**Hand-over after the customer visit: low-profile digital steering servo**

The customer makes radio-control components and sells them to car builders and hobby shops. They want a low-profile digital servo to steer 1/8 and 1/10 scale cars, 20,000 a year, supplied with a double-arm horn.

**Performance at 6 V**
- Stall torque 0.93 N·m; 0.31 N·m held without time limit, or 1.2 kg of pull at 25 mm.
- 667°/s unloaded (60° in 0.09 s); travel 60° each way.
- Free play at the horn no more than 2°.
- A jammed wheel with the stick held over must not burn it out.

**Fit**
- Tray opening 41.5 × 21 mm; four screws on 49 × 10 mm, with grommets for 4.7 mm holes. The lead leaves at one end, under the tray.
- Body no higher than 28 mm without the output spline, and no deeper than 18 mm below the tabs.
- Mass up to 55 g with horn and lead.
- Output: the usual 25-tooth, 5.9 mm spline with an M3 thread. The links need 1.5 mm holes, at 16, 19, 22 and 25 mm from the axis.

**Electrical**
- 4.8 to 6.0 V from the receiver, through the standard three-way plug, rated 3 A. The receiver is 230 mm of wire away.
- Pulses centred on 1520 µs, up to 330 Hz.

**Surroundings**
- −10 to 55 °C, dry tracks, dust. It is not sold as waterproof.

**Their works**
- They repair returns themselves, and want to reach the electronics without disturbing the gears.
- They have die casting, presses, moulding for plastics and rubber, machining, gear cutting and sintering, with regular suppliers of heat treatment, plating, electronics, motors and bearings. Their finest gear hob is module 0.3, and their plastic mouldings hold 0.1 mm.

---

**What the numbers ask of the drive**

At stall the link pulls 0.93 / 0.025 = 37 N at the outer hole and 0.93 / 0.016 = 58 N at the inner one. The inner hole sets the bearings. The lasting 1.2 kg at 25 mm is 0.29 N·m, inside the 0.31 N·m rating.

The plug carries 3 A, so the controller limits the motor to 2.9 A. I take a bought coreless motor, 16 mm across and 15 mm long, with 8.4 mN·m at 3.9 A and 25,600 rpm. At 2.9 A it gives 6.25 mN·m. With the train at an estimated 70%, the ratio must be at least 0.93 / (0.00625 × 0.7) = 213. For 667°/s, or 111 rpm, it may be at most 25,600 / 111 = 230. I settle on 213:1.

An iron-cored motor would fit the same can, but the output feels rotor inertia multiplied by 213², about 45,000. The light cup winding suits quick reversals.

**Getting a full-size motor into a low body**

The motor stands upright at one end and the output at the other. Lying down it would be 16 mm high instead of 15, and would need a face or bevel gear.

The usual layout puts the whole train above the motor. The output gear, its bearings and the collar take 12.7 mm, from the deck at 11.6 to the ring at 24.3. Above the motor's hood at 17.2 they would reach 29.9 mm, over the 28 allowed. So the train steps down: the three fast meshes lie above the motor, and the wide last mesh lies beside it. The body ends at 24.85 mm.

**Four meshes, staggered**

Three meshes would leave 213 / 3.8 = 56 for the first two, or 7.5 each. A 9-tooth pinion then needs a 67-tooth wheel, 20 mm across at module 0.3, which does not fit inside the case. Four meshes do it: 8:28, 9:36 and 9:36 at module 0.3, then 10:38 at module 0.4. The first gear stands wheel down, so the second wheel can pass over it and over the third wheel.

The last mesh carries 0.93 / 0.0076 = 122 N. On a 5.2 mm face, with a form factor of 0.3, the root stress is 122 / (5.2 × 0.4 × 0.3) = 196 MPa. Aluminium 7075-T6 yields near 500 MPa and carries single stalls, but its fatigue strength is only about 160 MPa. The wheels are hobbed and hard anodised, for hard flanks at a third of steel's weight. The pinions turn more often and have thin journals, so they are hardened 42CrMo4. The motor pinion is brass.

**Holding the gears' centres**

The gears are carried by two mouldings, the gear deck and the top cover. Moulds that hold 0.1 mm are too loose for module 0.3. Both are therefore moulded with 0.15 mm of stock on seats, pegs and peg holes, and these are milled in one set-up to a position of 0.03. One peg enters a hole and the other a short slot, so two pegs do not fight over their distance. I estimate that a mesh opens by 0.11 mm at the very worst.

**Carrying the link's pull**

With the 58 N at the arm's top face, the upper bearing (6 × 10 × 2.5) carries about 140 of its 218 N static rating. The lower one (8 × 12 × 2.5) carries about 175 of 274 N, including the tooth load. The lower bearing sits inside the output gear, on a hollow boss of the deck, and so takes no height of its own. The fast gears run on 1.48 mm journals in greased brass bushes.

The output shaft is stainless steel 316. Spline, flats and sensor slot come from one metal injection mould, and the rounds are ground. Around the M3 thread the spline's core sees 930 / 20.6 = 45 MPa in torsion.

A 1.5 mm spring pin in the output gear meets two blocks in the cover at 90° each way. That leaves 30° beyond the travel and keeps the 220° sensor inside its range.

**Heat**

Blocked for a second, the controller folds the current back to 1.0 A, which gives the lasting torque. The hot winding has about 2.1 ohm and makes 2.1 W. At an estimated 26 K/W it settles near 110 °C in air of 55 °C, against a rating of 125 °C.

That needs a metal path. The middle of the case is aluminium 6061, with a cradle round the motor and heat-sink paste in the 0.075 mm gap. A plastic band with 2 mm of wall there would add about 20 K/W, or 40 K, and overheat the winding. I mill it from bar: the pockets are straight and need two set-ups. Die casting would also conduct well enough, but the common casting alloys anodise poorly.

**Covers and horn**

Top cover, bottom cover, deck and horn are injection moulded in PA6-GF30, which suits their bosses, hollows and 20,000 a year. The covers and deck hold some 6 cm³; in aluminium they would add about 8 g and take nearly all the mass allowance.

**Sensor, board and wires**

A bought potentiometer hangs under the deck, on the output's axis. Its split blade springs in the shaft's slot without play. A magnetic sensor would not wear, but would need shielding or calibration against the motor's magnet 21 mm away.

The board lies beside the motor against a ledge in the aluminium band. No wire crosses a moving joint. Motor and sensor wires have loops, so the board swings out for soldering. The 265 mm lead leaves through a rubber strain relief, whose neck is squeezed by 0.3 mm between band and bottom cover.

**Assembly and repair**

1. Press the bushes into the deck. Push in the motor with its pinion already on, and screw it from above. Screw the potentiometer underneath.
2. Set the output on its boss, then the first, third and second gears, greased.
3. Lower the cover, with its bearing and bushes, over the train.
4. Turn the servo over. Drive one 1.4 × 3.5 screw, the same as the potentiometer's, through the deck into the cover. Fit the pasted band, the board, the strain relief and the bottom cover, and drive four 2 × 18 screws.
5. Stick on the label and push on the horn.

For a repair the four long screws come out and the bottom cover comes off. The board is then open, and the deck's own screw keeps the train shut between deck and cover. Only for work on the gears is the board swung aside and that screw undone, through the opening in the band.

**Check against the brief**

- Stall torque 0.93 N·m: not shown. There is no margin on the estimated 70%, and a hot winding takes only 6 / 2.1 = 2.86 A. To be tested; if it falls short, the motor must change. At 4.8 V it is about 0.90 N·m cold and 0.73 N·m hot.
- Speed: not shown. The bare motor gives 25,600 / 213 = 120 rpm, which leaves 9 rpm, or 0.6 mN·m at the motor, for the train's drag; to be tested. If it takes more, the motor needs a faster winding and, to keep its torque, a higher current limit, with the plug still held to 3 A.
- Travel: met, 60° each way.
- Lasting torque and 1.2 kg pull: met by estimate, 110 of 125 °C; to be tested.
- Jammed wheel: not shown. The second before the fold-back puts some 17 J into a winding that may already be at 110 °C. That time must be set from the winding's heat capacity, to stay under 125 °C.
- Free play: 0.45° from the teeth once anodised, about 1.6° with every centre at its worst. Of the 2° allowed, that leaves 0.035 mm a mesh for tooth thickness, whose tolerance is still to be set; not shown until then, and to be tested.
- Height and depth: met, 24.85 of 28 and 15.5 of 18 mm.
- Tray: the case is 40.5 × 20.3 mm and the holes match. The strain relief stands 3.1 mm out, so the servo is tipped in lead end first; to be tried in a tray.
- Mass: met, 46.4 of 55 g.
- Spline, thread, link holes, plug and lead length: met, with 25 teeth on 5.9 mm, M3, 1.5 mm at 16, 19, 22 and 25 mm, 3 A for 2.9 A, and 265 mm for 230 mm.
- Pulses and supply range: to be tested with the firmware.
- Temperature and dust: to be tested. Only a greased 0.075 mm gap guards the open upper bearing; if grit passes, a shielded one, 3 mm wide, must go in.
- Access for repair: met, either way up. The four long screws also hold the cover over the gears, and with them alone the train would stay shut only while the servo lay upside down. The deck's own screw has 2.7 mm of thread in the cover, or π × 1.4 × 2.7 = 12 mm² of nylon in shear, and what hangs on it weighs under 0.5 N.
- Cost: not costed.

**Trade-offs I accept, and two open points**

- At stall the last two wheels are at the edge of first yield on their flanks, by estimate 850 to 900 MPa. Nothing slips, so hard knocks need the car's servo saver. Open: before release these wheels must go to hardened steel, about 4 g more, or get wider faces.
- The first mesh keeps a contact ratio over 1 only until its centres open by 0.11 mm, exactly the worst case. Open: the tolerances must be added up, and the seats' 0.03 tightened to leave a margin.
- The potentiometer will wear.
- The cover's tube for the deck's screw is solid over its top 4 mm, as a longer core pin so thin would bend. It may leave a faint sink in the roof.
- The horn is only pushed on until the owner fits the M3 screw.

design.py (build123d, millimetres) builds the pieces and their assembly, and ends with product, the parts list, where each made piece names the folder of its shop programs. Its other words: bodies: what moves as one, the first standing still; joins: how the copies of a body hold; joints: a tree, each at 0 in the pose drawn; couples: gears, screws, belts and cables; cables: drawn only; order: each copy with the way it comes from, and how far; show: about six seconds of the product at work; stands: false if it is held, hung or bolted down; mounted: what a wall, door or bench holds; part_of: the larger machine; yearly: how many are made in a year; spec: the ratings, loads, sizes and flows of such a product; drives: what moves each axis; tools: tool points with their payload; tolerances: datums, sizes and fits that matter, by piece. Part 1 of 2:

FILE: design.py
"""Low-profile digital steering servo: coreless motor, four spur meshes, 25-tooth output spline."""
from functools import cache
from math import acos, asin, atan2, cos, degrees, dist, pi, radians, sin, tan

from build123d import *


# ---------------------------------------------------------------- case
CASE_L, CASE_W, CASE_R = 40.5, 20.3, 1.0
WALL, DRAFT, FIT = 1.0, 0.5, 0.05
LOWER_SEAM, UPPER_SEAM, ROOF = 3.3, 9.6, 23.6
ROOF_KNEES, ROOF_ENDS, ROOF_EDGE_R, ROOF_BLEND_R = (-5.0, 10.5), (22.2, 21.8), 0.7, 15.0
TAB_SPAN, TAB_W, TAB_Z, TAB_T, TAB_R = 54.6, 18.5, 15.5, 2.1, 0.8
MOUNT_PITCH, MOUNT_D, MOUNT_SLOT, SLOT_EDGE_R = (49.0, 10.0), 4.7, 3.3, 0.3
RIB_SPAN, RIB_W, RIB_H, RIB_EDGE_R = 49.4, 1.5, 1.0, 0.2
PAD_TOP, PAD_X, PAD_L, PAD_W, PAD_R, PAD_SLOPE, PAD_FLARE = 24.6, -11.2, 12.2, 17.4, 1.0, 1.0, 0.2
LABEL_L, LABEL_W, LABEL_R, LABEL_T, LABEL_RECESS = 10.4, 16.0, 0.9, 0.2, 0.3
PIN_BOSS_D, PIN_BOSS_TOP, PIN_BOSS_R, BOSS_EDGE_R = 3.7, 24.85, 0.45, 0.25
COLLAR_D, COLLAR_TOP, RING_D, RING_TOP, SHAFT_HOLE = 10.7, 24.0, 9.9, 24.3, 6.15
BOTTOM_INSET, CORNER_STEP, CORNER_L, CORNER_W = 0.1, 0.8, 4.5, 4.3

SCREW_PITCH, SCREW_D, SCREW_L, SCREW_SEAT = (35.6, 15.3), 2.0, 18.0, 2.1
SCREW_HEAD_D, SCREW_HEAD_H, SCREW_HOLE, SCREW_PILOT, POST_R = 3.2, 1.3, 2.3, 1.75, 1.9  # the pilot tapers to 1.6
TIP_ROOM, LEAD_IN, SEAT_WALL, INSIDE_R = 0.6, 0.3, 0.8, 0.3
CEILING_KNEES, GEAR_ROOM_D, MOTOR_FLOOR = (-8.0, 10.5), 16.4, 0.8
# Two pegs of the deck set the cover, one in a hole and one in a short slot; its skirt stands clear of the deck
FLOOR_PEG_AT, HOOD_PEG_AT, PEG_D, PEG_H, PEG_SLOT, DECK_FIT = (2.5, -6.0), (-16.0, 0.0), 2.5, 2.5, 0.3, 0.1
# Pegs and seats are moulded with this stock, and milled in one set-up: the mould alone does not hold the gears' centres
SEAT_STOCK = 0.15
# One screw through the deck's floor holds the cover over the gears when the case screws are out; its pilot is as deep as so thin a core pin allows
DECK_SCREW_AT, DECK_PILOT_L = (-0.5, -6.1), 7.0

# ---------------------------------------------------------------- gear train
# Module, pinion teeth and wheel teeth from the motor to the output: 213:1
# The fast meshes have the finest module that can be hobbed, and so few teeth on their pinions
MESHES = ((0.3, 8, 28), (0.3, 9, 36), (0.3, 9, 36), (0.4, 10, 38))
# The steep flank needs little shift, which leaves the wheels thick roots and the pinions a tip land of 0.35 to 0.4 module.
# Contact ratios are 1.19, 1.30, 1.30 and 1.34, and stay over 1 until the centres open by 0.11, 0.12, 0.12 and 0.17.
# At stall the last two wheels bear 200 MPa at the root and 850 to 900 MPa at the pitch line.
SHIFT, TOPPING, PRESSURE_ANGLE = 0.15, 0.05, 25  # pinions are shifted out and topped, wheels shifted in
BACKLASH, COAT_ROOM = 0.04, 0.025  # both come off the wheels' teeth; the anodising gives the second back. The horn has about 1 degree of play
CENTRES = [module * (pinion + wheel) / 2 for module, pinion, wheel in MESHES]
OUTPUT_AT, MOTOR_AT = (11.2, 0.0), (-10.25, 0.0)
THIRD_BEARING, SECOND_BEARING = 162.5, 178.5  # directions from each axis to the one before it


def polar(radius, angle, centre=(0, 0)):
    return centre[0] + radius * cos(radians(angle)), centre[1] + radius * sin(radians(angle))


def direction(start, end):
    return degrees(atan2(end[1] - start[1], end[0] - start[0]))


THIRD_AT = polar(CENTRES[3], THIRD_BEARING, OUTPUT_AT)
SECOND_AT = polar(CENTRES[2], SECOND_BEARING, THIRD_AT)
SPAN = dist(MOTOR_AT, SECOND_AT)
STAGGER = degrees(acos((CENTRES[0] ** 2 + SPAN**2 - CENTRES[1] ** 2) / (2 * CENTRES[0] * SPAN)))
FIRST_AT = polar(CENTRES[0], direction(MOTOR_AT, SECOND_AT) - STAGGER, MOTOR_AT)

# Heights of the bushes' faces in the deck's floor, in its hood and in the cover
DECK_TOP, HOOD_TOP, UPPER_BUSH_Z = 11.6, 17.2, 21.8
JOURNAL_D, JOURNAL_PLAY, JOURNAL_CHAMFER, END_PLAY = 1.5, 0.02, 0.25, 0.1  # end play is at each end
BUSH_D, BUSH_PRESS, BUSH_CHAMFER, BUSH_MOUTH, LONG_BUSH, SHORT_BUSH = 2.5, 0.03, 0.1, 1.6, 2.2, 1.2
SLIP, PRESS, STUB_TAPER, NECK_R = 0.02, 0.03, 0.2, 0.2
# Each pinion is cut on its shaft, whose ground journals run greased in brass bushes: at stall 40 MPa on the brass, 19 MPa on the nylon round it.
# The first and second gears share the fast pinion.
# A pinion's mesh, the length between its shoulders and of its full teeth, the toothed stub that carries the wheel, the wheel's face,
# the neck that passes the second wheel, and its bushes
FAST = dict(mesh=1, length=UPPER_BUSH_Z - HOOD_TOP - 2 * END_PLAY, teeth=3.3, stub=2.7, face=0.9, neck=None, bush=SHORT_BUSH)
SLOW = dict(mesh=3, length=UPPER_BUSH_Z - DECK_TOP - 2 * END_PLAY, teeth=5.8, stub=4.0, face=2.7, neck=1.8, bush=LONG_BUSH)
# The first gear stands wheel down, beside the third wheel; the second wheel lies over both and over the motor's pinion
GEARS = {1: dict(FAST, at=FIRST_AT, floor=HOOD_TOP), 2: dict(FAST, at=SECOND_AT, floor=HOOD_TOP), 3: dict(SLOW, at=THIRD_AT, floor=DECK_TOP)}
MOTOR_PINION_FACE, MOTOR_PINION_BORE, MOTOR_PINION_SINK = 1.5, 0.95, 0.2  # the knurl of the motor shaft cuts into this bore

# ---------------------------------------------------------------- output
OUTPUT_Z, OUTPUT_FACE, HUB_D, HUB_TOP, SHOULDER_D = 11.8, 5.2, 7.4, 19.8, 7.0
SHAFT_Z, SHAFT_FLATS, SHAFT_PRESS = 14.5, 4.4, 0.015  # the flats carry the torque and the light press centres the wheel
# At stall, with the link in the horn's inner hole, each bearing carries under two thirds of its static rating
UPPER_BEARING, UPPER_BEARING_Z = (6.0, 10.0, 2.5), 20.5  # MR106: 140 of 218 N
LOWER_BEARING = (8.0, 12.0, 2.5)  # MR128: 175 of 274 N
UPPER_SEAT_D, LOWER_SEAT_D, LOWER_BOSS_D = UPPER_BEARING[1] - 0.03, LOWER_BEARING[1] - 0.01, LOWER_BEARING[0] - SLIP
RING_T, RING_RELIEF = 0.5, 0.2  # keep a shoulder off the bearing's other ring
SPLINE_TEETH, SPLINE_MODULE, SPLINE_ANGLE, SPLINE_D = 25, 0.22, 30, 5.9  # standard 25T servo spline
JOURNAL_TOP, SPLINE_Z, SPLINE_TOP = 23.9, 24.1, 28.2  # the plain journal closes the cover's hole to a greased gap
HORN_THREAD, HORN_PITCH, HORN_THREAD_L, HORN_DRILL_L, HORN_CORE, HORN_SINK = 3.0, 0.5, 6.0, 7.6, 2.3, 3.8
STOP_RADIUS, STOP_D, STOP_L, STOP_DEPTH, STOP_SINK = 5.45, 1.5, 4.0, 2.0, 1.9  # the pin stands on its hole's flat floor, above the bearing's seat
STOP_BLOCK_L, STOP_BLOCK_WALL, STOP_BLOCK_Z = 3.0, 0.9, 17.5  # hard stops 180 degrees apart
DRIVE_SLOT_L, DRIVE_SLOT_W, DRIVE_SLOT_TOP = 3.4, 1.6, 16.6
BLADE_PRESS, BLADE_SLIT, BLADE_SLIT_L = 0.05, 0.5, 4.5  # the sensor's split acetal blade springs in that slot with 2.4 N, without backlash
TRAVEL = 60  # degrees each way

# ---------------------------------------------------------------- horn
HORN_ANGLE, HORN_L, HORN_W, HORN_TIP_R, HORN_WAIST_R = -62.5, 57.2, 12.8, 3.9, 25.0
HORN_Z, HORN_T, HORN_CROWN, CROWN_FOOT, CROWN_FLAT, CROWN_BEVEL = 28.4, 2.3, 1.4, 21.2, 11.2, 37
HORN_HUB_D, HORN_HUB_Z, SOCKET_D, SOCKET_PRESS = 8.8, 25.4, 5.1, 0.01
SOCKET_TOP = 29.0  # the socket's floor seats on the shaft's end, and is relieved to this height over its countersink only
RECESS_D, RECESS_FLOOR_D, RECESS_FLOOR, RECESS_LAND, HORN_HOLE = 8.5, 6.3, 30.1, 0.4, 3.1
LINK_RADII, LINK_D = (16, 19, 22, 25), 1.5

# ---------------------------------------------------------------- deck, motor, sensor and board
MOTOR_D, MOTOR_L, MOTOR_FACE, MOTOR_SHAFT, MOTOR_SHAFT_L = 16.0, 15.0, HOOD_TOP - SHORT_BUSH, 1.0, 2.7
MOTOR_BOSS_D, MOTOR_BOSS_H, MOTOR_SCREW_R, MOTOR_SCREW_ANGLES = 4.0, 1.0, 5.0, (120, 240)
MOTOR_SCREW_D, MOTOR_SCREW_L, MOTOR_SCREW_HOLE, MOTOR_THREAD_L = 1.6, 3.0, 1.8, 2.5
POT_SCREW_D, POT_SCREW_L, POT_SCREW_PILOT, POT_SCREW_HEAD = 1.4, 3.5, 1.15, (2.7, 1.2)  # under the potentiometer the tip stays inside the deck and the head clear of the regulator
MOTOR_TAB_X, MOTOR_TAB_Z, MOTOR_TAB_PITCH = 6.2, 2.3, 3.6
CRADLE_D, HOOD_D = 16.15, 17.7  # heat-sink paste fills the gap between motor and cradle
LIP_H, LIP_T, LIP_FIT = 0.6, 0.8, 0.1
POT_L, POT_W, POT_R, POT_Z, POT_TOP, POT_ROOM = 10.0, 9.4, 1.5, 6.4, 10.2, 0.15
POT_EAR_Z, POT_EAR_T, POT_SCREW_PITCH, POT_BOSS_D = 7.6, 0.8, 13.2, 3.5
POT_PILOT_D, POT_PILOT_H, POT_SHAFT, POT_PIN_PITCH, POT_PIN_L, POT_PIN_Z = 5.0, 1.6, 3.0, 2.0, 1.0, 7.2
RECESS_X, BOARD_END, BOARD_T, BOARD_Z, BOARD_FIT, LEDGE = -1.1, 18.2, 0.8, 4.15, 0.15, 0.55
LUG_R, LUG_CORNER_R, POCKET_R, WIRE_GATE_W, MOUTH_CHAMFER = 2.2, 1.0, 1.6, 6.4, 0.3
LEAD_PAD_X, LEAD_PAD_PITCH, MOTOR_PAD_X, SENSOR_PAD_X = 16.0, 2.2, 1.4, 2.9

# ---------------------------------------------------------------- lead
CORE_D = 1.3
RELIEF_FLANGE, RELIEF_FLANGE_T, RELIEF_R = (6.0, 4.4), 0.9, 0.6
RELIEF_ROOT, RELIEF_TIP, RELIEF_L = (5.4, 3.4), (5.0, 2.6), 3.1
RELIEF_BEAD, RELIEF_BEAD_T = (5.6, 3.1), 0.8
RELIEF_NECK, RELIEF_INNER, RELIEF_INNER_T, RELIEF_ROOM_W = (5.4, 2.8), (6.4, 4.0), 0.8, 6.8
NECK_SQUEEZE, CORE_GRIP = 0.3, 0.1  # the case squeezes the neck, and the neck the lead
GRIP_RIBS, GRIP_RIB_W, GRIP_RIB_PITCH, GRIP_RIB_BITE = 3, 0.5, 1.2, 0.25  # ribs that bite each side of the lead, which is also bonded in
PLUG_L, PLUG_W, PLUG_T, PLUG_PITCH = 14.0, 7.9, 2.6, 2.54  # JR servo plug
MOTOR_WIRE_D, SENSOR_WIRE_D = 0.9, 0.6
LOOP_Y, LOOP_R, LOOP_PITCH = 6.5, 1.3, 0.9  # slack of the sensor wires
MOTOR_LOOP_X, MOTOR_LOOP_R, MOTOR_LOOP_Z = 3.2, 2.7, 1.6  # slack of the motor wires
# x, y, z, heading and slope along the lead, which is 265 mm long and ends in a flat coil
LEAD_WAY = ((26.3, -1.0, 2.0, -36, -0.6), (30.6, -4.0, 0.7, -33, 0), (40, -10.0, 0.7, -34, 0))
COIL_AT, COIL_R, COIL_PITCH, COIL_START, COIL_TURNS, CURL_R, CURL = (66.8, -1.8), 21.6, 5, 237, 2, 6.5, 135
CURL_AT = polar(COIL_R - COIL_TURNS * COIL_PITCH - CURL_R, COIL_START, COIL_AT)
PLUG_AT, PLUG_HEADING = polar(CURL_R, COIL_START + CURL, CURL_AT), COIL_START + CURL + 90

ON_FLOOR = (Align.CENTER, Align.CENTER, Align.MIN)


# ---------------------------------------------------------------- shared sketches
def level(z):
    return Plane.XY.offset(z)


def walls(part):
    return [face for face in part.faces() if abs(face.normal_at().Z) < 0.5]


def eaves(part):
    """The edges where the roof meets the walls."""
    return [e for e in part.edges() if e.bounding_box().min.Z > TAB_Z and (abs(e.center().Y) > 1 or abs(e.center().X) > CASE_L / 2 - 2 * WALL)]


def tip_d(module, teeth, shift):
    return module * (teeth + 2 + 2 * shift - 2 * TOPPING * (shift > 0))


def root_d(module, teeth, shift):
    return module * (teeth - 2.5 + 2 * shift)


@cache
def teeth_sketch(module, teeth, shift, tip=None, angle=PRESSURE_ANGLE, backlash=0.0):
    """Involute teeth, the first on +x; tip shortens them."""
    alpha = radians(angle)
    base, root = module * teeth * cos(alpha) / 2, root_d(module, teeth, shift) / 2
    top, start = (tip or tip_d(module, teeth, shift)) / 2, max(base, root)

    def half(radius):
        roll = acos(min(base / radius, 1))
        thickness = pi / 2 + 2 * shift * tan(alpha) - backlash / module
        return degrees(thickness / teeth + tan(alpha) - alpha - tan(roll) + roll)

    flank = (start, (start + top) / 2, top)
    with BuildLine() as tooth:
        for side in (-1, 1):
            ThreePointArc(*[polar(r, side * half(r)) for r in flank])
            if start > root:
                Line(polar(root, side * half(start)), polar(start, side * half(start)))
        ThreePointArc(polar(top, -half(top)), (top, 0), polar(top, half(top)))
        Line(polar(root, half(start)), polar(root, 360 / teeth - half(start)))
    return Face(Wire([edge.rotate(Axis.Z, k * 360 / teeth) for k in range(teeth) for edge in tooth.edges()]))


def pinion_of(mesh):
    return MESHES[mesh][0], MESHES[mesh][1], SHIFT


def wheel_of(mesh):
    return MESHES[mesh][0], MESHES[mesh][2], -SHIFT


def pinion_sketch(mesh, tip=None):
    return teeth_sketch(*pinion_of(mesh), tip)


def wheel_sketch(mesh):
    return teeth_sketch(*wheel_of(mesh), backlash=BACKLASH + COAT_ROOM)


def spline_sketch(tip=SPLINE_D):
    return teeth_sketch(SPLINE_MODULE, SPLINE_TEETH, 0, tip, SPLINE_ANGLE, SLIP)


def roof_sketch(drop, knees):
    """The cover's side view, lowered by drop."""
    half = CASE_L / 2
    with BuildSketch(Plane.XZ) as side:
        Polygon((-half, 0), (half, 0), (half, ROOF_ENDS[1] - drop), (knees[1], ROOF - drop), (knees[0], ROOF - drop),
                (-half, ROOF_ENDS[0] - drop), align=None)
        fillet(side.vertices().group_by(Axis.Y)[-1], ROOF_BLEND_R)
    return side.sketch


def corner_sketch(reach, radius):
    """Four blocks that fill the case's corners and stand reach inside the screws."""
    with BuildSketch() as corners:
        with GridLocations(SCREW_PITCH[0] + 2 * reach, SCREW_PITCH[1] + 2 * reach, 2, 2):
            RectangleRounded(4 * reach, 4 * reach, radius)
    return corners.sketch


def pocket_sketch(start, side, inset, cradle):
    """A milled pocket of the middle case from x = start to the lead end, round the lugs and the cradle."""
    end, side = CASE_L / 2 - WALL - inset, side - inset
    with BuildSketch() as pocket:
        Polygon((start, -side), (end, -side), (end, side), (start, side), align=None)
        add(corner_sketch(LUG_R + inset, LUG_CORNER_R + inset), mode=Mode.SUBTRACT)
        if cradle:
            with Locations(MOTOR_AT):
                Circle(CRADLE_D / 2 + WALL + inset, mode=Mode.SUBTRACT)
        fillet([v for v in pocket.vertices() if min(abs(abs(v.Y) - side), abs(v.X - end)) < 1e-6], POCKET_R - inset)
    return pocket.sketch


def bay_sketch(inset=0.0):
    """The electronics bay, right through the middle case."""
    return pocket_sketch(MOTOR_AT[0], CASE_W / 2 - WALL - LEDGE, inset, True)


def recess_sketch(inset=0.0):
    """The seat of the board and of the bottom cover's lip."""
    return pocket_sketch(RECESS_X + inset, CASE_W / 2 - WALL, inset, False)


def make_seat(diameter, depth, lead_in, stock):
    """The room of a blind seat, from its chamfered mouth at the origin up."""
    radius = diameter / 2
    with BuildPart() as seat:
        with BuildSketch(Plane.XZ):
            Polygon((0, 0), (radius + lead_in, 0), (radius - stock, lead_in + stock), (radius - stock, depth - stock), (0, depth - stock), align=None)
        revolve(axis=Axis.Z)
    return seat.part


def make_spigot(diameter, height, stock):
    """A peg or boss with a lead-in at its top."""
    with BuildPart() as spigot:
        Cylinder(diameter / 2 + stock, height, align=ON_FLOOR)
        chamfer(spigot.edges().group_by(Axis.Z)[-1], LEAD_IN + stock)
    return spigot.part


def peg_slot_sketch(stock=0.0):
    """The cover's slot for the hood's peg; it points at the other peg."""
    with BuildSketch() as slot:
        with Locations(HOOD_PEG_AT):
            SlotCenterToCenter(PEG_SLOT, PEG_D - 2 * stock, rotation=direction(HOOD_PEG_AT, FLOOR_PEG_AT))
    return slot.sketch


# ---------------------------------------------------------------- case
def make_cover_room():
    """The hollow of the top cover, with its posts, bosses and stop blocks."""
    height, ceiling = PAD_TOP - UPPER_SEAM, ROOF - WALL
    with BuildPart() as room:
        with BuildSketch(level(UPPER_SEAM)):
            RectangleRounded(CASE_L - 2 * WALL, CASE_W - 2 * WALL, CASE_R / 2)
        extrude(amount=height, taper=DRAFT)
        extrude(roof_sketch(WALL, CEILING_KNEES), amount=CASE_W, both=True, mode=Mode.INTERSECT)
        fillet(eaves(room), INSIDE_R)
        with BuildSketch(level(TAB_Z)):
            with Locations((PAD_X - WALL / 2, 0)):
                RectangleRounded(PAD_L - 3 * WALL, PAD_W - 2 * WALL, PAD_R)
        extrude(amount=PAD_TOP - LABEL_RECESS - WALL - TAB_Z, taper=DRAFT)
        fillet(room.edges().group_by(Axis.Z)[-1], INSIDE_R)
        # the end wall is hollowed for the output gear
        with BuildSketch(level(UPPER_SEAM)):
            with Locations(OUTPUT_AT):
                Circle(GEAR_ROOM_D / 2)
        extrude(amount=STOP_BLOCK_Z - UPPER_SEAM, taper=DRAFT)
        # screw posts, which also press the deck down
        with BuildSketch(level(DECK_TOP)):
            add(corner_sketch(POST_R, POST_R))
        extrude(amount=PAD_TOP - DECK_TOP, taper=-DRAFT, mode=Mode.SUBTRACT)
        # stop blocks, cored so that the wall behind them does not sink
        inner = UPPER_BEARING[1] / 2 + END_PLAY
        with BuildSketch(level(STOP_BLOCK_Z)):
            with Locations((OUTPUT_AT[0] - (STOP_D + STOP_BLOCK_L) / 2, 0)), GridLocations(0, CASE_W / 2 + inner, 1, 2):
                Rectangle(STOP_BLOCK_L, CASE_W / 2 - inner)
                RectangleRounded(STOP_BLOCK_L - 2 * STOP_BLOCK_WALL, CASE_W / 2 - inner - 2.5 * WALL, INSIDE_R, mode=Mode.SUBTRACT)
        extrude(amount=ceiling - STOP_BLOCK_Z, taper=-DRAFT, mode=Mode.SUBTRACT)
        # bosses for the bearing and the bushes
        with Locations((*OUTPUT_AT, UPPER_BEARING_Z)):
            Cylinder(UPPER_BEARING[1] / 2 + WALL, ROOF - UPPER_BEARING_Z, align=ON_FLOOR, mode=Mode.SUBTRACT)
        with Locations(*[(*gear["at"], UPPER_BUSH_Z) for gear in GEARS.values()]):
            Cylinder(BUSH_D / 2 + SEAT_WALL, ROOF - UPPER_BUSH_Z, align=ON_FLOOR, mode=Mode.SUBTRACT)
        # tubes for the deck's pegs; a rib ties the long one to the wall
        with BuildSketch(level(DECK_TOP + LEAD_IN)):
            with Locations(FLOOR_PEG_AT):
                Circle(PEG_D / 2 + SEAT_WALL)
                Rectangle(SEAT_WALL, CASE_W / 2, align=(Align.CENTER, Align.MAX))
        extrude(amount=ROOF - DECK_TOP, taper=-DRAFT, mode=Mode.SUBTRACT)
        with BuildSketch(level(HOOD_TOP + LEAD_IN)):
            with Locations(HOOD_PEG_AT):
                Circle((PEG_D + PEG_SLOT) / 2 + SEAT_WALL)
        extrude(amount=ROOF - HOOD_TOP, taper=-DRAFT, mode=Mode.SUBTRACT)
        # tube for the deck's screw, which stands on the deck and runs into the long peg's tube
        with BuildSketch(level(DECK_TOP)):
            with Locations(DECK_SCREW_AT):
                Circle(POT_SCREW_PILOT / 2 + SEAT_WALL)
        extrude(amount=ROOF - DECK_TOP, taper=-DRAFT, mode=Mode.SUBTRACT)
    return room.part


def make_top_cover(stock=0.0):
    """stock is left in the seats for milling."""
    lean = tan(radians(DRAFT)) * (TAB_Z - UPPER_SEAM)
    with BuildPart() as cover:
        with BuildSketch(level(UPPER_SEAM)):
            RectangleRounded(CASE_L, CASE_W, CASE_R)
        extrude(amount=PAD_TOP - UPPER_SEAM, taper=DRAFT)
        extrude(roof_sketch(0, ROOF_KNEES), amount=CASE_W, both=True, mode=Mode.INTERSECT)
        fillet(eaves(cover), ROOF_EDGE_R)
        # under the tabs the end walls are drafted the other way, as the core forms them
        with BuildSketch(Plane.XZ):
            Polygon((CASE_L / 2 - 2 * lean, UPPER_SEAM), (CASE_L, UPPER_SEAM), (CASE_L, TAB_Z), (CASE_L / 2 - lean, TAB_Z), align=None)
            mirror(about=Plane.YZ)
        extrude(amount=CASE_W, both=True, mode=Mode.SUBTRACT)
        # mounting tabs, for a standard servo tray with holes on 49 x 10
        with BuildSketch(level(TAB_Z)) as tabs:
            RectangleRounded(TAB_SPAN, TAB_W, TAB_R)
            with GridLocations(*MOUNT_PITCH, 2, 2):
                Circle(MOUNT_D / 2, mode=Mode.SUBTRACT)
            with GridLocations(TAB_SPAN, MOUNT_PITCH[1], 2, 2):
                Rectangle(TAB_SPAN - MOUNT_PITCH[0], MOUNT_SLOT, mode=Mode.SUBTRACT)
            fillet([v for v in tabs.vertices() if abs(abs(abs(v.Y) - MOUNT_PITCH[1] / 2) - MOUNT_SLOT / 2) < 0.01], SLOT_EDGE_R)
        extrude(amount=TAB_T)
        with BuildPart() as rib:
            with BuildSketch(level(TAB_Z + TAB_T)):
                SlotOverall(RIB_SPAN, RIB_W)
            extrude(amount=RIB_H, taper=2 * DRAFT)
            fillet(rib.edges().group_by(Axis.Z)[-1], RIB_EDGE_R)
        # label pad, and the boss over the second gear that runs into it
        with BuildSketch(level(min(ROOF_ENDS))):
            with Locations((PAD_X - (PAD_SLOPE - PAD_FLARE) / 2, 0)):
                RectangleRounded(PAD_L + PAD_SLOPE + PAD_FLARE, PAD_W + 2 * PAD_FLARE, PAD_R)
        with BuildSketch(level(PAD_TOP)):
            with Locations((PAD_X, 0)):
                RectangleRounded(PAD_L, PAD_W, PAD_R)
        loft(ruled=True)
        for at, top in ((SECOND_AT, PAD_TOP), (THIRD_AT, PIN_BOSS_TOP)):
            with BuildSketch(level(ROOF - WALL)):
                with Locations(at):
                    Circle(PIN_BOSS_D / 2)
            extrude(amount=top - ROOF + WALL, taper=2 * DRAFT)
        fillet(cover.edges().filter_by_position(Axis.Z, PAD_TOP - 0.01, PAD_TOP + 0.01), BOSS_EDGE_R)
        fillet(cover.edges().group_by(Axis.Z)[-1], PIN_BOSS_R)
        with BuildSketch(level(PAD_TOP)):
            with Locations((PAD_X, 0)):
                RectangleRounded(LABEL_L + 4 * FIT, LABEL_W + 4 * FIT, LABEL_R)
        extrude(amount=-LABEL_RECESS, mode=Mode.SUBTRACT)
        # conical collar round the output
        rise = COLLAR_TOP - min(ROOF_ENDS)
        with Locations((*OUTPUT_AT, min(ROOF_ENDS))):
            Cone(COLLAR_D / 2 + rise, COLLAR_D / 2, rise, align=ON_FLOOR)
        with Locations((*OUTPUT_AT, COLLAR_TOP)):
            Cylinder(RING_D / 2, RING_TOP - COLLAR_TOP, align=ON_FLOOR)
        add(make_cover_room(), mode=Mode.SUBTRACT)
        # seats of the bearing and the bushes
        with Locations((*OUTPUT_AT, UPPER_BEARING_Z)):
            add(make_seat(UPPER_SEAT_D, UPPER_BEARING[2], LEAD_IN, stock), mode=Mode.SUBTRACT)
            Cylinder(UPPER_BEARING[1] / 2 - RING_T, UPPER_BEARING[2] + RING_RELIEF, align=ON_FLOOR, mode=Mode.SUBTRACT)
            Cylinder(SHAFT_HOLE / 2 - stock, RING_TOP - UPPER_BEARING_Z, align=ON_FLOOR, mode=Mode.SUBTRACT)
        for gear in GEARS.values():
            with Locations((*gear["at"], UPPER_BUSH_Z)):
                add(make_seat(BUSH_D, gear["bush"], BUSH_CHAMFER, stock), mode=Mode.SUBTRACT)
        # hole and slot for the pegs, each cored on up to the roof; screw pilots
        for at, z, length in ((FLOOR_PEG_AT, DECK_TOP + LEAD_IN, PEG_D), (HOOD_PEG_AT, HOOD_TOP + LEAD_IN, PEG_D + PEG_SLOT)):
            with Locations((*at, z)):
                Cone(length / 2 + LEAD_IN, PEG_D / 2 - SEAT_STOCK, (length - PEG_D) / 2 + LEAD_IN + SEAT_STOCK, align=ON_FLOOR, mode=Mode.SUBTRACT)
            with BuildSketch(level(z)):
                with Locations(at):
                    Circle(PEG_D / 2 - SEAT_STOCK - FIT)
            extrude(amount=ROOF - WALL - z, taper=DRAFT, mode=Mode.SUBTRACT)
        with Locations((*FLOOR_PEG_AT, DECK_TOP + LEAD_IN)):
            Cylinder(PEG_D / 2 - stock, PEG_H - stock, align=ON_FLOOR, mode=Mode.SUBTRACT)
        with BuildSketch(level(HOOD_TOP + LEAD_IN)):
            add(peg_slot_sketch(stock))
        extrude(amount=PEG_H - stock, mode=Mode.SUBTRACT)
        with BuildSketch(level(DECK_TOP)):
            with GridLocations(*SCREW_PITCH, 2, 2):
                Circle(SCREW_PILOT / 2)
        extrude(amount=SCREW_SEAT + SCREW_L + TIP_ROOM - DECK_TOP, taper=DRAFT, mode=Mode.SUBTRACT)
        with Locations((0, 0, DECK_TOP)), GridLocations(*SCREW_PITCH, 2, 2):
            Cone(SCREW_HOLE / 2, SCREW_PILOT / 2 - FIT, TIP_ROOM, align=ON_FLOOR, mode=Mode.SUBTRACT)
        with Locations((*DECK_SCREW_AT, DECK_TOP)):
            Cylinder(POT_SCREW_PILOT / 2, DECK_PILOT_L, align=ON_FLOOR, mode=Mode.SUBTRACT)
    return cover.part


def make_middle_case():
    with BuildPart() as case:
        with BuildSketch(level(LOWER_SEAM)):
            RectangleRounded(CASE_L, CASE_W, CASE_R)
            add(bay_sketch(), mode=Mode.SUBTRACT)
            with Locations(MOTOR_AT):
                Circle(CRADLE_D / 2, mode=Mode.SUBTRACT)
            with GridLocations(*SCREW_PITCH, 2, 2):
                Circle(SCREW_HOLE / 2, mode=Mode.SUBTRACT)
        extrude(amount=UPPER_SEAM - LOWER_SEAM)
        mouths = case.faces().sort_by(Axis.Z)[-1].inner_wires().sort_by(SortBy.LENGTH)[-2:]
        chamfer(mouths.edges(), MOUTH_CHAMFER)
        # the board's seat, and a gate for the motor wires
        with BuildSketch(level(LOWER_SEAM)):
            add(recess_sketch())
            with Locations((RECESS_X, 0)):
                Rectangle(WIRE_GATE_W, WIRE_GATE_W)
        extrude(amount=BOARD_Z + BOARD_T - LOWER_SEAM, mode=Mode.SUBTRACT)
        # upper half of the strain relief's notch
        with Locations((CASE_L / 2, 0, LOWER_SEAM)):
            Box(3 * WALL, *RELIEF_NECK, mode=Mode.SUBTRACT)
    return case.part


def make_bottom_cover():
    length, width = CASE_L - 2 * BOTTOM_INSET, CASE_W - 2 * BOTTOM_INSET
    with BuildPart() as cover:
        with BuildSketch(level(LOWER_SEAM)):
            RectangleRounded(length, width, CASE_R)
        extrude(amount=-LOWER_SEAM)
        draft(walls(cover), level(LOWER_SEAM), -2 * DRAFT)
        fillet(cover.edges().group_by(Axis.Z)[0], BOSS_EDGE_R)
        # stepped corners round the screw heads
        with BuildSketch():
            with GridLocations(length, width, 2, 2):
                RectangleRounded(2 * CORNER_L, 2 * CORNER_W, 2 * CASE_R)
        extrude(amount=CORNER_STEP, mode=Mode.SUBTRACT)
        # lip that enters the middle case and shuts the board in under its ledge
        with BuildSketch(level(LOWER_SEAM)):
            add(recess_sketch(LIP_FIT))
            add(recess_sketch(LIP_FIT + LIP_T), mode=Mode.SUBTRACT)
            with Locations((RECESS_X, 0), (CASE_L / 2, 0)):
                Rectangle(3 * POCKET_R, RELIEF_ROOM_W, mode=Mode.SUBTRACT)
        extrude(amount=BOARD_Z - LIP_FIT - LOWER_SEAM)
        # rooms for the motor's end, the board's parts and the strain relief
        with BuildPart(mode=Mode.SUBTRACT) as rooms:
            with BuildSketch(level(WALL)):
                add(recess_sketch(LIP_FIT + LIP_T))
                with Locations(MOTOR_AT):
                    Circle(CRADLE_D / 2 + RING_RELIEF)
                with Locations((RECESS_X, 0)):
                    Rectangle(WIRE_GATE_W, RELIEF_ROOM_W)
                with Locations((CASE_L / 2 - WALL - POCKET_R, 0)):
                    Rectangle(2 * POCKET_R, RELIEF_ROOM_W)
            extrude(amount=LOWER_SEAM - WALL)
            fillet(rooms.edges().group_by(Axis.Z)[0], INSIDE_R)
        with Locations((*MOTOR_AT, MOTOR_FLOOR)):
            Cylinder(MOTOR_D / 2 - 2 * FIT, WALL, align=ON_FLOOR, mode=Mode.SUBTRACT)
        with Locations((CASE_L / 2, 0, LOWER_SEAM)):
            Box(3 * WALL, *RELIEF_NECK, mode=Mode.SUBTRACT)
        with GridLocations(*SCREW_PITCH, 2, 2):
            Cylinder(SCREW_HOLE / 2, LOWER_SEAM, align=ON_FLOOR, mode=Mode.SUBTRACT)
            Cylinder(SCREW_HEAD_D / 2 + 2 * FIT, SCREW_SEAT, align=ON_FLOOR, mode=Mode.SUBTRACT)
    return cover.part


def make_gear_deck(stock=0.0):
    """A thick floor under the output gear, and a hood over the motor that carries the fast gears. stock is left for milling"""
    with BuildPart() as deck:
        with BuildSketch(level(UPPER_SEAM)):
            RectangleRounded(CASE_L - 2 * (WALL + DECK_FIT), CASE_W - 2 * (WALL + DECK_FIT), CASE_R / 2)
            add(corner_sketch(SCREW_HOLE / 2, SCREW_HOLE / 2), mode=Mode.SUBTRACT)
        extrude(amount=DECK_TOP - UPPER_SEAM)
        draft(walls(deck), level(UPPER_SEAM), DRAFT)
        with BuildSketch(level(DECK_TOP)):
            with Locations(MOTOR_AT):
                Circle(HOOD_D / 2)
            add(corner_sketch(POST_R + DECK_FIT, POST_R + DECK_FIT), mode=Mode.SUBTRACT)
        extrude(amount=HOOD_TOP - DECK_TOP, taper=DRAFT)
        # lip into the middle case, and the hollows for sensor and motor
        with BuildSketch(level(UPPER_SEAM)):
            add(bay_sketch(LIP_FIT))
            add(bay_sketch(LIP_FIT + LIP_T), mode=Mode.SUBTRACT)
        extrude(amount=-LIP_H)
        with BuildSketch(level(UPPER_SEAM)):
            with Locations(OUTPUT_AT):
                RectangleRounded(POT_L + 2 * POT_ROOM, POT_W + 2 * POT_ROOM, POT_R + POT_ROOM)
        extrude(amount=POT_TOP + POT_ROOM - UPPER_SEAM, mode=Mode.SUBTRACT)
        with BuildSketch(level(MOTOR_FACE)):
            with Locations(MOTOR_AT):
                Circle(MOTOR_D / 2 + FIT)
        extrude(amount=UPPER_SEAM - MOTOR_FACE, taper=-DRAFT, mode=Mode.SUBTRACT)
        with Locations((*MOTOR_AT, MOTOR_FACE)):
            add(make_seat(MOTOR_BOSS_D + SLIP, SHORT_BUSH + stock, LEAD_IN, stock), mode=Mode.SUBTRACT)
            with Locations(*[polar(MOTOR_SCREW_R, angle) for angle in MOTOR_SCREW_ANGLES]):
                Cylinder(MOTOR_SCREW_HOLE / 2, HOOD_TOP - MOTOR_FACE, align=ON_FLOOR, mode=Mode.SUBTRACT)
        # seats of the bushes: the motor's face backs the two in the hood, and a boss under the floor the third
        with Locations((*THIRD_AT, DECK_TOP - LONG_BUSH - WALL)):
            Cylinder(BUSH_D / 2 + WALL, LONG_BUSH + WALL, align=ON_FLOOR)
        for at, z, depth in ((FIRST_AT, HOOD_TOP, SHORT_BUSH + stock), (SECOND_AT, HOOD_TOP, SHORT_BUSH + stock), (THIRD_AT, DECK_TOP, LONG_BUSH)):
            with Locations(Location((*at, z), (180, 0, 0))):
                add(make_seat(BUSH_D, depth, BUSH_CHAMFER, stock), mode=Mode.SUBTRACT)
        with Locations((*FLOOR_PEG_AT, DECK_TOP), (*HOOD_PEG_AT, HOOD_TOP)):
            add(make_spigot(PEG_D - SLIP, PEG_H, stock))
        # hollow boss for the lower bearing, which takes the sensor's pilot
        with Locations((*OUTPUT_AT, DECK_TOP)):
            Cylinder(LOWER_BEARING[0] / 2 + RING_T, OUTPUT_Z + stock - DECK_TOP, align=ON_FLOOR)
        with Locations((*OUTPUT_AT, OUTPUT_Z)):
            add(make_spigot(LOWER_BOSS_D, LOWER_BEARING[2] - END_PLAY, stock))
        with Locations((*OUTPUT_AT, POT_TOP + POT_ROOM)):
            add(make_seat(POT_PILOT_D + FIT, HOOD_TOP - POT_TOP, LEAD_IN, stock), mode=Mode.SUBTRACT)
        # potentiometer bosses
        with BuildSketch(level(POT_EAR_Z + POT_EAR_T)):
            with Locations(OUTPUT_AT), GridLocations(0, POT_SCREW_PITCH, 1, 2):
                Circle(POT_BOSS_D / 2 - FIT)
        extrude(amount=UPPER_SEAM - POT_EAR_Z - POT_EAR_T)
        with Locations((*OUTPUT_AT, POT_EAR_Z)), GridLocations(0, POT_SCREW_PITCH, 1, 2):
            Cylinder(POT_SCREW_PILOT / 2, DECK_TOP - POT_EAR_Z, align=ON_FLOOR, mode=Mode.SUBTRACT)
        # hole for the screw into the cover, with its head sunk in the floor
        with Locations((*DECK_SCREW_AT, UPPER_SEAM)):
            Cylinder(MOTOR_SCREW_HOLE / 2, DECK_TOP - UPPER_SEAM, align=ON_FLOOR, mode=Mode.SUBTRACT)
            Cylinder(POT_SCREW_HEAD[0] / 2 + 2 * FIT, POT_SCREW_HEAD[1], align=ON_FLOOR, mode=Mode.SUBTRACT)
    return deck.part


def make_label():
    with BuildPart() as label:
        with BuildSketch():
            RectangleRounded(LABEL_L, LABEL_W, LABEL_R)
        extrude(amount=LABEL_T)
    return label.part


def make_lead_passage(length):
    """The way of the three cores through the strain relief, from its inner end; ribs narrow it from the neck's inner end outwards."""
    with BuildPart() as passage:
        with BuildSketch(Plane.YZ.offset(-WALL - RELIEF_INNER_T)):
            SlotCenterToCenter(2 * CORE_D, CORE_D - CORE_GRIP)
        extrude(amount=length)
        with Locations((GRIP_RIB_PITCH - WALL, 0, 0)), GridLocations(GRIP_RIB_PITCH, 0, GRIP_RIBS, 1):
            with Locations(*[(0, 0, way * (CORE_D / 2 - GRIP_RIB_BITE + GRIP_RIB_W / 2)) for way in (-1, 1)]):
                Cylinder(GRIP_RIB_W / 2, 4 * CORE_D, rotation=(90, 0, 0), mode=Mode.SUBTRACT)
    return passage.part


def make_strain_relief():
    """Along x, with its flange's seat at the origin; the neck lies in the case wall."""
    with BuildPart() as relief:
        for start, length, size in ((-WALL - RELIEF_INNER_T, RELIEF_INNER_T, RELIEF_INNER), (0, RELIEF_FLANGE_T, RELIEF_FLANGE)):
            with BuildSketch(Plane.YZ.offset(start)):
                RectangleRounded(*size, RELIEF_R)
            extrude(amount=length)
        fillet(relief.edges().group_by(Axis.X)[-1], RELIEF_R / 2)
        with BuildSketch(Plane.YZ):
            Rectangle(RELIEF_NECK[0], RELIEF_NECK[1] + NECK_SQUEEZE)
        extrude(amount=-WALL)
        for x, size in ((RELIEF_FLANGE_T, RELIEF_ROOT), (RELIEF_L, RELIEF_TIP)):
            with BuildSketch(Plane.YZ.offset(x)):
                RectangleRounded(*size, RELIEF_R)
        loft(ruled=True)
        with BuildPart() as bead:
            with BuildSketch(Plane.YZ.offset(RELIEF_L)):
                RectangleRounded(*RELIEF_BEAD, RELIEF_R)
            extrude(amount=-RELIEF_BEAD_T)
            fillet(bead.edges().group_by(Axis.X)[0] + bead.edges().group_by(Axis.X)[-1], RELIEF_R / 3)
        add(make_lead_passage(2 * RELIEF_L), mode=Mode.SUBTRACT)
    return relief.part


# ---------------------------------------------------------------- output
def make_horn():
    """Arms along x; heights as fitted."""
    tip = HORN_L / 2 - HORN_TIP_R
    slope = atan2(HORN_W / 2, tip) - asin(HORN_TIP_R / dist((0, HORN_W / 2), (tip, 0)))
    tangent = polar(HORN_TIP_R, 90 - degrees(slope), (tip, 0))
    with BuildSketch() as plan:
        with BuildLine():
            Polyline((-tangent[0], tangent[1]), (0, HORN_W / 2), tangent)
            mirror(about=Plane.XZ)
            for way in (-1, 1):
                ThreePointArc((way * tangent[0], tangent[1]), (way * HORN_L / 2, 0), (way * tangent[0], -tangent[1]))
        make_face()
        fillet(plan.vertices().filter_by_position(Axis.X, -1, 1), HORN_WAIST_R)
    arm_top, top = HORN_Z + HORN_T, HORN_Z + HORN_T + HORN_CROWN
    with BuildPart() as horn:
        # crown: bevelled at the sides, ramped down to the arms
        with BuildSketch(level(arm_top)):
            add(plan.sketch)
        extrude(amount=HORN_CROWN, dir=(0, 0, 1))
        draft(walls(horn), level(arm_top), CROWN_BEVEL)
        with BuildSketch(Plane.XZ):
            Polygon((-CROWN_FOOT / 2, arm_top), (CROWN_FOOT / 2, arm_top), (CROWN_FLAT / 2, top), (-CROWN_FLAT / 2, top), align=None)
        extrude(amount=HORN_W, both=True, mode=Mode.INTERSECT)
        with BuildSketch(level(HORN_Z)):
            add(plan.sketch)
        extrude(amount=HORN_T, dir=(0, 0, 1))
        fillet(horn.edges().group_by(Axis.Z)[0], BOSS_EDGE_R)
        arms = horn.edges().filter_by_position(Axis.Z, arm_top - 0.01, arm_top + 0.01)
        fillet([edge for edge in arms if abs(edge.center().X) > CROWN_FOOT / 2 + 1], BOSS_EDGE_R)
        with BuildSketch(level(HORN_Z)):
            Circle(HORN_HUB_D / 2)
        extrude(amount=HORN_HUB_Z - HORN_Z, taper=2 * DRAFT)
        # screw recess, spline socket with its lead-in, link holes
        with BuildSketch(Plane.XZ):
            Polygon((0, HORN_HUB_Z), (SPLINE_D / 2 + LEAD_IN / 2, HORN_HUB_Z), (SOCKET_D / 2, HORN_HUB_Z + 2 * LEAD_IN), (SOCKET_D / 2, SPLINE_TOP),
                    (HORN_SINK / 2, SPLINE_TOP), (HORN_SINK / 2, SOCKET_TOP), (HORN_HOLE / 2, SOCKET_TOP), (HORN_HOLE / 2, RECESS_FLOOR),
                    (RECESS_FLOOR_D / 2, RECESS_FLOOR), (RECESS_FLOOR_D / 2, RECESS_FLOOR + RECESS_LAND), (RECESS_D / 2, top), (0, top), align=None)
        revolve(axis=Axis.Z, mode=Mode.SUBTRACT)
        with BuildSketch(level(HORN_HUB_Z)):
            add(spline_sketch(SPLINE_D - SOCKET_PRESS), rotation=-HORN_ANGLE)
        extrude(amount=SPLINE_TOP - HORN_HUB_Z, mode=Mode.SUBTRACT)
        with Locations(*[(way * radius, 0, arm_top) for radius in LINK_RADII for way in (-1, 1)]):
            Hole(LINK_D / 2, HORN_T)
    return horn.part


def plug_sketch(diameter):
    """The double-flatted end of the output shaft"""
    with BuildSketch() as plug:
        Circle(diameter / 2)
        Rectangle(diameter, SHAFT_FLATS, mode=Mode.INTERSECT)
    return plug.sketch


def make_output_gear():
    """The last wheel, with the lower bearing's seat under its hub; heights as fitted"""
    seat_r, relief_r, seat = LOWER_SEAT_D / 2, LOWER_BEARING[1] / 2 - RING_T, OUTPUT_Z + LOWER_BEARING[2]
    with BuildPart() as gear:
        with BuildSketch(level(OUTPUT_Z)):
            add(wheel_sketch(3))
        extrude(amount=OUTPUT_FACE)
        with Locations((0, 0, OUTPUT_Z)):
            Cylinder(HUB_D / 2, HUB_TOP - OUTPUT_Z, align=ON_FLOOR)
        with BuildSketch(Plane.XZ):
            Polygon((0, OUTPUT_Z), (seat_r + LEAD_IN, OUTPUT_Z), (seat_r, OUTPUT_Z + LEAD_IN), (seat_r, seat), (relief_r, seat),
                    (relief_r, SHAFT_Z), (0, SHAFT_Z), align=None)
        revolve(axis=Axis.Z, mode=Mode.SUBTRACT)
        with BuildSketch(level(SHAFT_Z)):
            add(plug_sketch(UPPER_BEARING[0] - SHAFT_PRESS))
        extrude(amount=HUB_TOP - SHAFT_Z, mode=Mode.SUBTRACT)
        with Locations((STOP_RADIUS, 0, OUTPUT_Z + OUTPUT_FACE)):
            CounterSinkHole(STOP_D / 2, STOP_SINK / 2, STOP_DEPTH, 90)
    return gear.part


def make_output_shaft(stock=0.0, tapped=True):
    """Flatted end, collar, journal and 25-tooth spline; heights as fitted. stock is left on the rounds for grinding."""
    journal, shoulder = UPPER_BEARING[0] / 2 + stock, UPPER_BEARING_Z - 2 * END_PLAY
    thread, drill = (HORN_THREAD / 2, (HORN_THREAD - HORN_PITCH) / 2) if tapped else (HORN_CORE / 2, HORN_CORE / 2)
    with BuildPart() as shaft:
        with BuildSketch(Plane.XZ):
            Polygon((0, SHAFT_Z), (journal - LEAD_IN, SHAFT_Z), (journal, SHAFT_Z + LEAD_IN), (journal, HUB_TOP), (SHOULDER_D / 2, HUB_TOP),
                    (SHOULDER_D / 2, shoulder), (journal, shoulder), (journal, JOURNAL_TOP), (SPLINE_D / 2, SPLINE_Z),
                    (SPLINE_D / 2, SPLINE_TOP - LEAD_IN), (SPLINE_D / 2 - LEAD_IN, SPLINE_TOP), (0, SPLINE_TOP), align=None)
        revolve(axis=Axis.Z)
        with BuildSketch(level(SPLINE_Z)):
            Circle(SHOULDER_D / 2)
            add(spline_sketch(SPLINE_D + FIT), mode=Mode.SUBTRACT)
        extrude(amount=SPLINE_TOP - SPLINE_Z, mode=Mode.SUBTRACT)
        # flats for the wheel, slot for the potentiometer's blade
        with BuildSketch(Plane.YZ):
            flat = SHAFT_FLATS / 2
            Polygon((flat - LEAD_IN, SHAFT_Z), (flat + WALL, SHAFT_Z), (flat + WALL, HUB_TOP), (flat, HUB_TOP), (flat, SHAFT_Z + LEAD_IN), align=None)
            mirror(about=Plane.YZ)
        extrude(amount=SHOULDER_D / 2, both=True, mode=Mode.SUBTRACT)
        with BuildSketch(level(SHAFT_Z)):
            RectangleRounded(DRIVE_SLOT_L, DRIVE_SLOT_W, RING_RELIEF)
        extrude(amount=DRIVE_SLOT_TOP - SHAFT_Z, mode=Mode.SUBTRACT)
        chamfer(shaft.faces().sort_by(Axis.Z)[0].inner_wires().edges(), RING_RELIEF)
        # M3 hole for the horn screw
        with Locations((0, 0, SPLINE_TOP)):
            CounterSinkHole(thread, HORN_SINK / 2, HORN_THREAD_L, 90)
            Hole(drill, HORN_DRILL_L)
    return shaft.part


# ---------------------------------------------------------------- gears
def stub_end(gear):
    return gear["teeth"] + gear["face"] if gear["neck"] else gear["length"]


def pinion_profile(gear, stock=0.0):
    """Radius and height of a pinion's blank, from below: journal, teeth from z = 0, toothed stub, neck, journal. stock is left for grinding."""
    tip, stub, journal = tip_d(*pinion_of(gear["mesh"])) / 2, gear["stub"] / 2 + stock, (JOURNAL_D - JOURNAL_PLAY) / 2 + stock
    seat, length, reach, bevel = gear["teeth"], gear["length"], gear["bush"] - END_PLAY, JOURNAL_CHAMFER
    end = stub_end(gear)
    neck = [(gear["neck"] / 2, end), (gear["neck"] / 2, length)] if gear["neck"] else []
    return [(journal - bevel, -reach), (journal, bevel - reach), (journal, 0), (tip, 0), (tip, seat), (stub, seat), (stub, end - LEAD_IN),
            (stub - STUB_TAPER, end), *neck, (journal, length), (journal, length + reach - bevel), (journal - bevel, length + reach)]


def make_pinion(gear):
    outside = pinion_profile(gear)
    foot, top = outside[0][1], outside[-1][1]
    with BuildPart() as pinion:
        with BuildSketch(Plane.XZ) as half:
            Polygon((0, foot), *outside, (0, top), align=None)
            if gear["neck"]:
                fillet(half.vertices().sort_by_distance((gear["neck"] / 2, stub_end(gear)))[0], NECK_R)
        revolve(axis=Axis.Z)
        with BuildSketch(level(foot)):
            add(pinion_sketch(gear["mesh"]))
        extrude(amount=top - foot, mode=Mode.INTERSECT)
    return pinion.part


def stub_sketch(number):
    """The toothed hole of a wheel, a press fit on its pinion's stub."""
    return pinion_sketch(number, GEARS[number]["stub"] - PRESS)


def make_wheel(number):
    with BuildPart() as wheel:
        with BuildSketch():
            add(wheel_sketch(number - 1))
            add(stub_sketch(number), mode=Mode.SUBTRACT)
        extrude(amount=GEARS[number]["face"])
    return wheel.part


def make_fast_pinion():
    return make_pinion(FAST)


def make_third_pinion():
    return make_pinion(SLOW)


def make_first_wheel():
    return make_wheel(1)


def make_second_wheel():
    return make_wheel(2)


def make_third_wheel():
    return make_wheel(3)


def make_motor_pinion():
    """The countersunk end goes on the shaft first."""
    with BuildPart() as pinion:
        with BuildSketch():
            add(pinion_sketch(0))
        extrude(amount=MOTOR_PINION_FACE)
        with Locations((0, 0, MOTOR_PINION_FACE)):
            CounterSinkHole(MOTOR_PINION_BORE / 2, MOTOR_PINION_BORE / 2 + MOTOR_PINION_SINK, MOTOR_PINION_FACE, 90)
    return pinion.part


def make_bush(length):
    """The chamfered end, at the origin, is pressed in first."""
    with BuildPart() as bush:
        Cylinder((BUSH_D + BUSH_PRESS) / 2, length, align=ON_FLOOR)
        chamfer(bush.edges().group_by(Axis.Z)[0], BUSH_CHAMFER)
        with Locations((0, 0, length)):
            CounterSinkHole(JOURNAL_D / 2, BUSH_MOUTH / 2, length, 90)
    return bush.part


def make_long_bush():
    return make_bush(LONG_BUSH)


def make_short_bush():
    return make_bush(SHORT_BUSH)


def board_sketch():
    with BuildSketch() as outline:
        add(recess_sketch(BOARD_FIT))
        with Locations((BOARD_END, 0)):
            Rectangle(CASE_L, CASE_W, align=(Align.MIN, Align.CENTER), mode=Mode.SUBTRACT)
    return outline.sketch


def make_control_board():
    with BuildPart() as board:
        extrude(board_sketch(), amount=BOARD_T, dir=(0, 0, 1))
    return board.part


# ---------------------------------------------------------------- bought parts
def make_pin(diameter, length):
    with BuildPart() as pin:
        Cylinder(diameter / 2, length, align=ON_FLOOR)
        chamfer(pin.edges().filter_by(GeomType.CIRCLE), diameter / 10)
    return pin.part


def make_bearing_ring(size, outer):
    bore, outside, width = size
    split = bore / 2 + RING_T
    with BuildPart() as ring:
        with BuildSketch():
            Circle(outside / 2 if outer else split)
            Circle(split if outer else bore / 2, mode=Mode.SUBTRACT)
        extrude(amount=width)
        chamfer([e for e in ring.edges().filter_by(GeomType.CIRCLE) if abs(e.radius - split) > 0.01], 0.1)
    return ring.part

def make_screw(diameter, length, point, head_d=SCREW_HEAD_D, head_h=SCREW_HEAD_H):
    """Pan head with a cross recess; the head's seat is at the origin."""
    with BuildPart() as screw:
        Cylinder(head_d / 2, head_h, align=ON_FLOOR)
        fillet(screw.edges().group_by(Axis.Z)[-1], head_h / 2)
        with Locations((0, 0, -length)):
            Cylinder(diameter / 2, length, align=ON_FLOOR)
        chamfer(screw.edges().group_by(Axis.Z)[0], point)
        with BuildSketch(level(head_h)):
            Rectangle(1.7, 0.4)
            Rectangle(0.4, 1.7)
        extrude(amount=-0.8, mode=Mode.SUBTRACT)
    return screw.part


def make_motor():
    """Can, front bearing boss and rear cap with two solder tags; an anvil reaches the shaft through the cap. The mounting face is at the origin."""
    cap = MOTOR_TAB_Z + WALL / 2 - MOTOR_FACE
    with BuildPart() as motor:
        with Locations((0, 0, -MOTOR_L)):
            Cylinder(MOTOR_D / 2, MOTOR_L, align=ON_FLOOR)
        chamfer(motor.edges().filter_by(GeomType.CIRCLE), LEAD_IN)
        Cylinder(MOTOR_BOSS_D / 2, MOTOR_BOSS_H, align=ON_FLOOR)
        with Locations((MOTOR_TAB_X - 2 * WALL, 0, cap)):
            Box(MOTOR_D, MOTOR_D, MOTOR_L, align=(Align.MIN, Align.CENTER, Align.MAX), mode=Mode.SUBTRACT)
        with Locations((MOTOR_TAB_X - WALL, 0, MOTOR_TAB_Z - MOTOR_FACE)), GridLocations(0, MOTOR_TAB_PITCH, 1, 2):
            Box(2 * WALL, 1.2, 0.3)
        with Locations((0, 0, MOTOR_BOSS_H)):
            Hole(MOTOR_SHAFT / 2, MOTOR_L + MOTOR_BOSS_H)
        with Locations(*[polar(MOTOR_SCREW_R, angle) for angle in MOTOR_SCREW_ANGLES]):
            Hole(MOTOR_SCREW_D / 2, MOTOR_THREAD_L)
    return motor.part


def make_motor_rotor():
    with BuildPart() as rotor:
        with Locations((0, 0, LEAD_IN - MOTOR_L)):
            Cylinder(MOTOR_SHAFT / 2, MOTOR_L - LEAD_IN + MOTOR_SHAFT_L, align=ON_FLOOR)
    return rotor.part


def make_potentiometer():
    """Body with pilot, two ears and three tags; heights as fitted."""
    with BuildPart() as pot:
        with BuildSketch(level(POT_EAR_Z)):
            SlotCenterToCenter(POT_SCREW_PITCH, POT_BOSS_D, rotation=90)
            with GridLocations(0, POT_SCREW_PITCH, 1, 2):
                Circle(MOTOR_SCREW_HOLE / 2, mode=Mode.SUBTRACT)
        extrude(amount=POT_EAR_T)
        with BuildSketch(level(POT_Z)):
            RectangleRounded(POT_L, POT_W, POT_R)
        extrude(amount=POT_TOP - POT_Z)
        with Locations((0, 0, POT_Z)):
            Cylinder(POT_PILOT_D / 2, POT_TOP + POT_PILOT_H - POT_Z, align=ON_FLOOR)
        with Locations((-POT_L / 2, 0, POT_PIN_Z)), GridLocations(0, POT_PIN_PITCH, 1, 3):
            Box(2 * POT_PIN_L, 0.8, 0.3)
        with Locations((0, 0, POT_Z + WALL)):
            Cylinder(POT_SHAFT / 2, HOOD_TOP - POT_Z, align=ON_FLOOR, mode=Mode.SUBTRACT)
    return pot.part


def make_potentiometer_shaft():
    blade, tip = SHAFT_Z - 2 * LEAD_IN, DRIVE_SLOT_TOP - LEAD_IN
    with BuildPart() as shaft:
        with Locations((0, 0, POT_Z + WALL)):
            Cylinder(POT_SHAFT / 2, tip - POT_Z - WALL, align=ON_FLOOR)
        with Locations((0, 0, blade)), GridLocations(0, POT_SHAFT + DRIVE_SLOT_W + BLADE_PRESS, 1, 2):
            Box(POT_SHAFT, POT_SHAFT, POT_SHAFT, align=ON_FLOOR, mode=Mode.SUBTRACT)
        with Locations((0, 0, tip - BLADE_SLIT_L)):
            Box(POT_SHAFT, BLADE_SLIT, BLADE_SLIT_L, align=ON_FLOOR, mode=Mode.SUBTRACT)
    return shaft.part


def make_plug():
    """JR servo plug: three sockets at 2.54 mm, two bevelled edges as its key; the lead enters at x = 0."""
    with BuildPart() as plug:
        with BuildSketch(Plane.YZ) as section:
            Rectangle(PLUG_W, PLUG_T)
            chamfer(section.vertices().group_by(Axis.Y)[0], 0.6)
        extrude(amount=PLUG_L)
        for x, size in ((0, 1.8), (PLUG_L, 0.9)):
            with Locations((x, 0, 0)), GridLocations(0, PLUG_PITCH, 1, 3):
                Box(PLUG_L / 4, size, size, mode=Mode.SUBTRACT)
        with Locations((PLUG_L / 2, 0, PLUG_T / 2)), GridLocations(0, PLUG_PITCH, 1, 3):
            Box(3.0, 1.6, 0.8, mode=Mode.SUBTRACT)
    return plug.part


# ---------------------------------------------------------------- places
def meshed(wheel_at, wheel_turn, pinion_at, mesh):
    """The turn at which a pinion's gap faces the wheel's tooth."""
    _, pinion, wheel = MESHES[mesh]
    line = direction(wheel_at, pinion_at)
    return (line + 180 + (180 + (line - wheel_turn) * wheel) / pinion) % (360 / pinion)


TURN = {3: meshed(OUTPUT_AT, 0, THIRD_AT, 3)}
TURN[2] = meshed(THIRD_AT, TURN[3], SECOND_AT, 2)
TURN[1] = meshed(SECOND_AT, TURN[2], FIRST_AT, 1)
TURN[0] = meshed(FIRST_AT, TURN[1], MOTOR_AT, 0)


def gear_place(number, wheel=False):
    """Of a pinion, or of the wheel on its stub; the first gear is turned over."""
    gear, over = GEARS[number], number == 1
    z = UPPER_BUSH_Z - END_PLAY if over else gear["floor"] + END_PLAY
    return Location((*gear["at"], z), (0, 0, TURN[number])) * Rot(180 * over, 0, 0) * Pos(0, 0, gear["teeth"] * wheel)


def bush_places(*numbers):
    """In the deck, then in the cover."""
    gears = [GEARS[number] for number in numbers]
    return [*[Location((*gear["at"], gear["floor"] - gear["bush"])) for gear in gears],
            *[Location((*gear["at"], UPPER_BUSH_Z + gear["bush"]), (180, 0, 0)) for gear in gears]]


if __name__ == "__main__":
    long_bush, short_bush, fast_pinion = make_long_bush(), make_short_bush(), make_fast_pinion()
    case_screw = make_screw(SCREW_D, SCREW_L, 0.5)
    motor_screw = make_screw(MOTOR_SCREW_D, MOTOR_SCREW_L, 0.2)
    pot_screw = make_screw(POT_SCREW_D, POT_SCREW_L, 0.5, *POT_SCREW_HEAD)
    # two hold the potentiometer, the third holds the deck to the cover
    small_screws_at = [(OUTPUT_AT[0], way * POT_SCREW_PITCH / 2, POT_EAR_Z) for way in (-1, 1)] + [(*DECK_SCREW_AT, UPPER_SEAM + POT_SCREW_HEAD[1])]
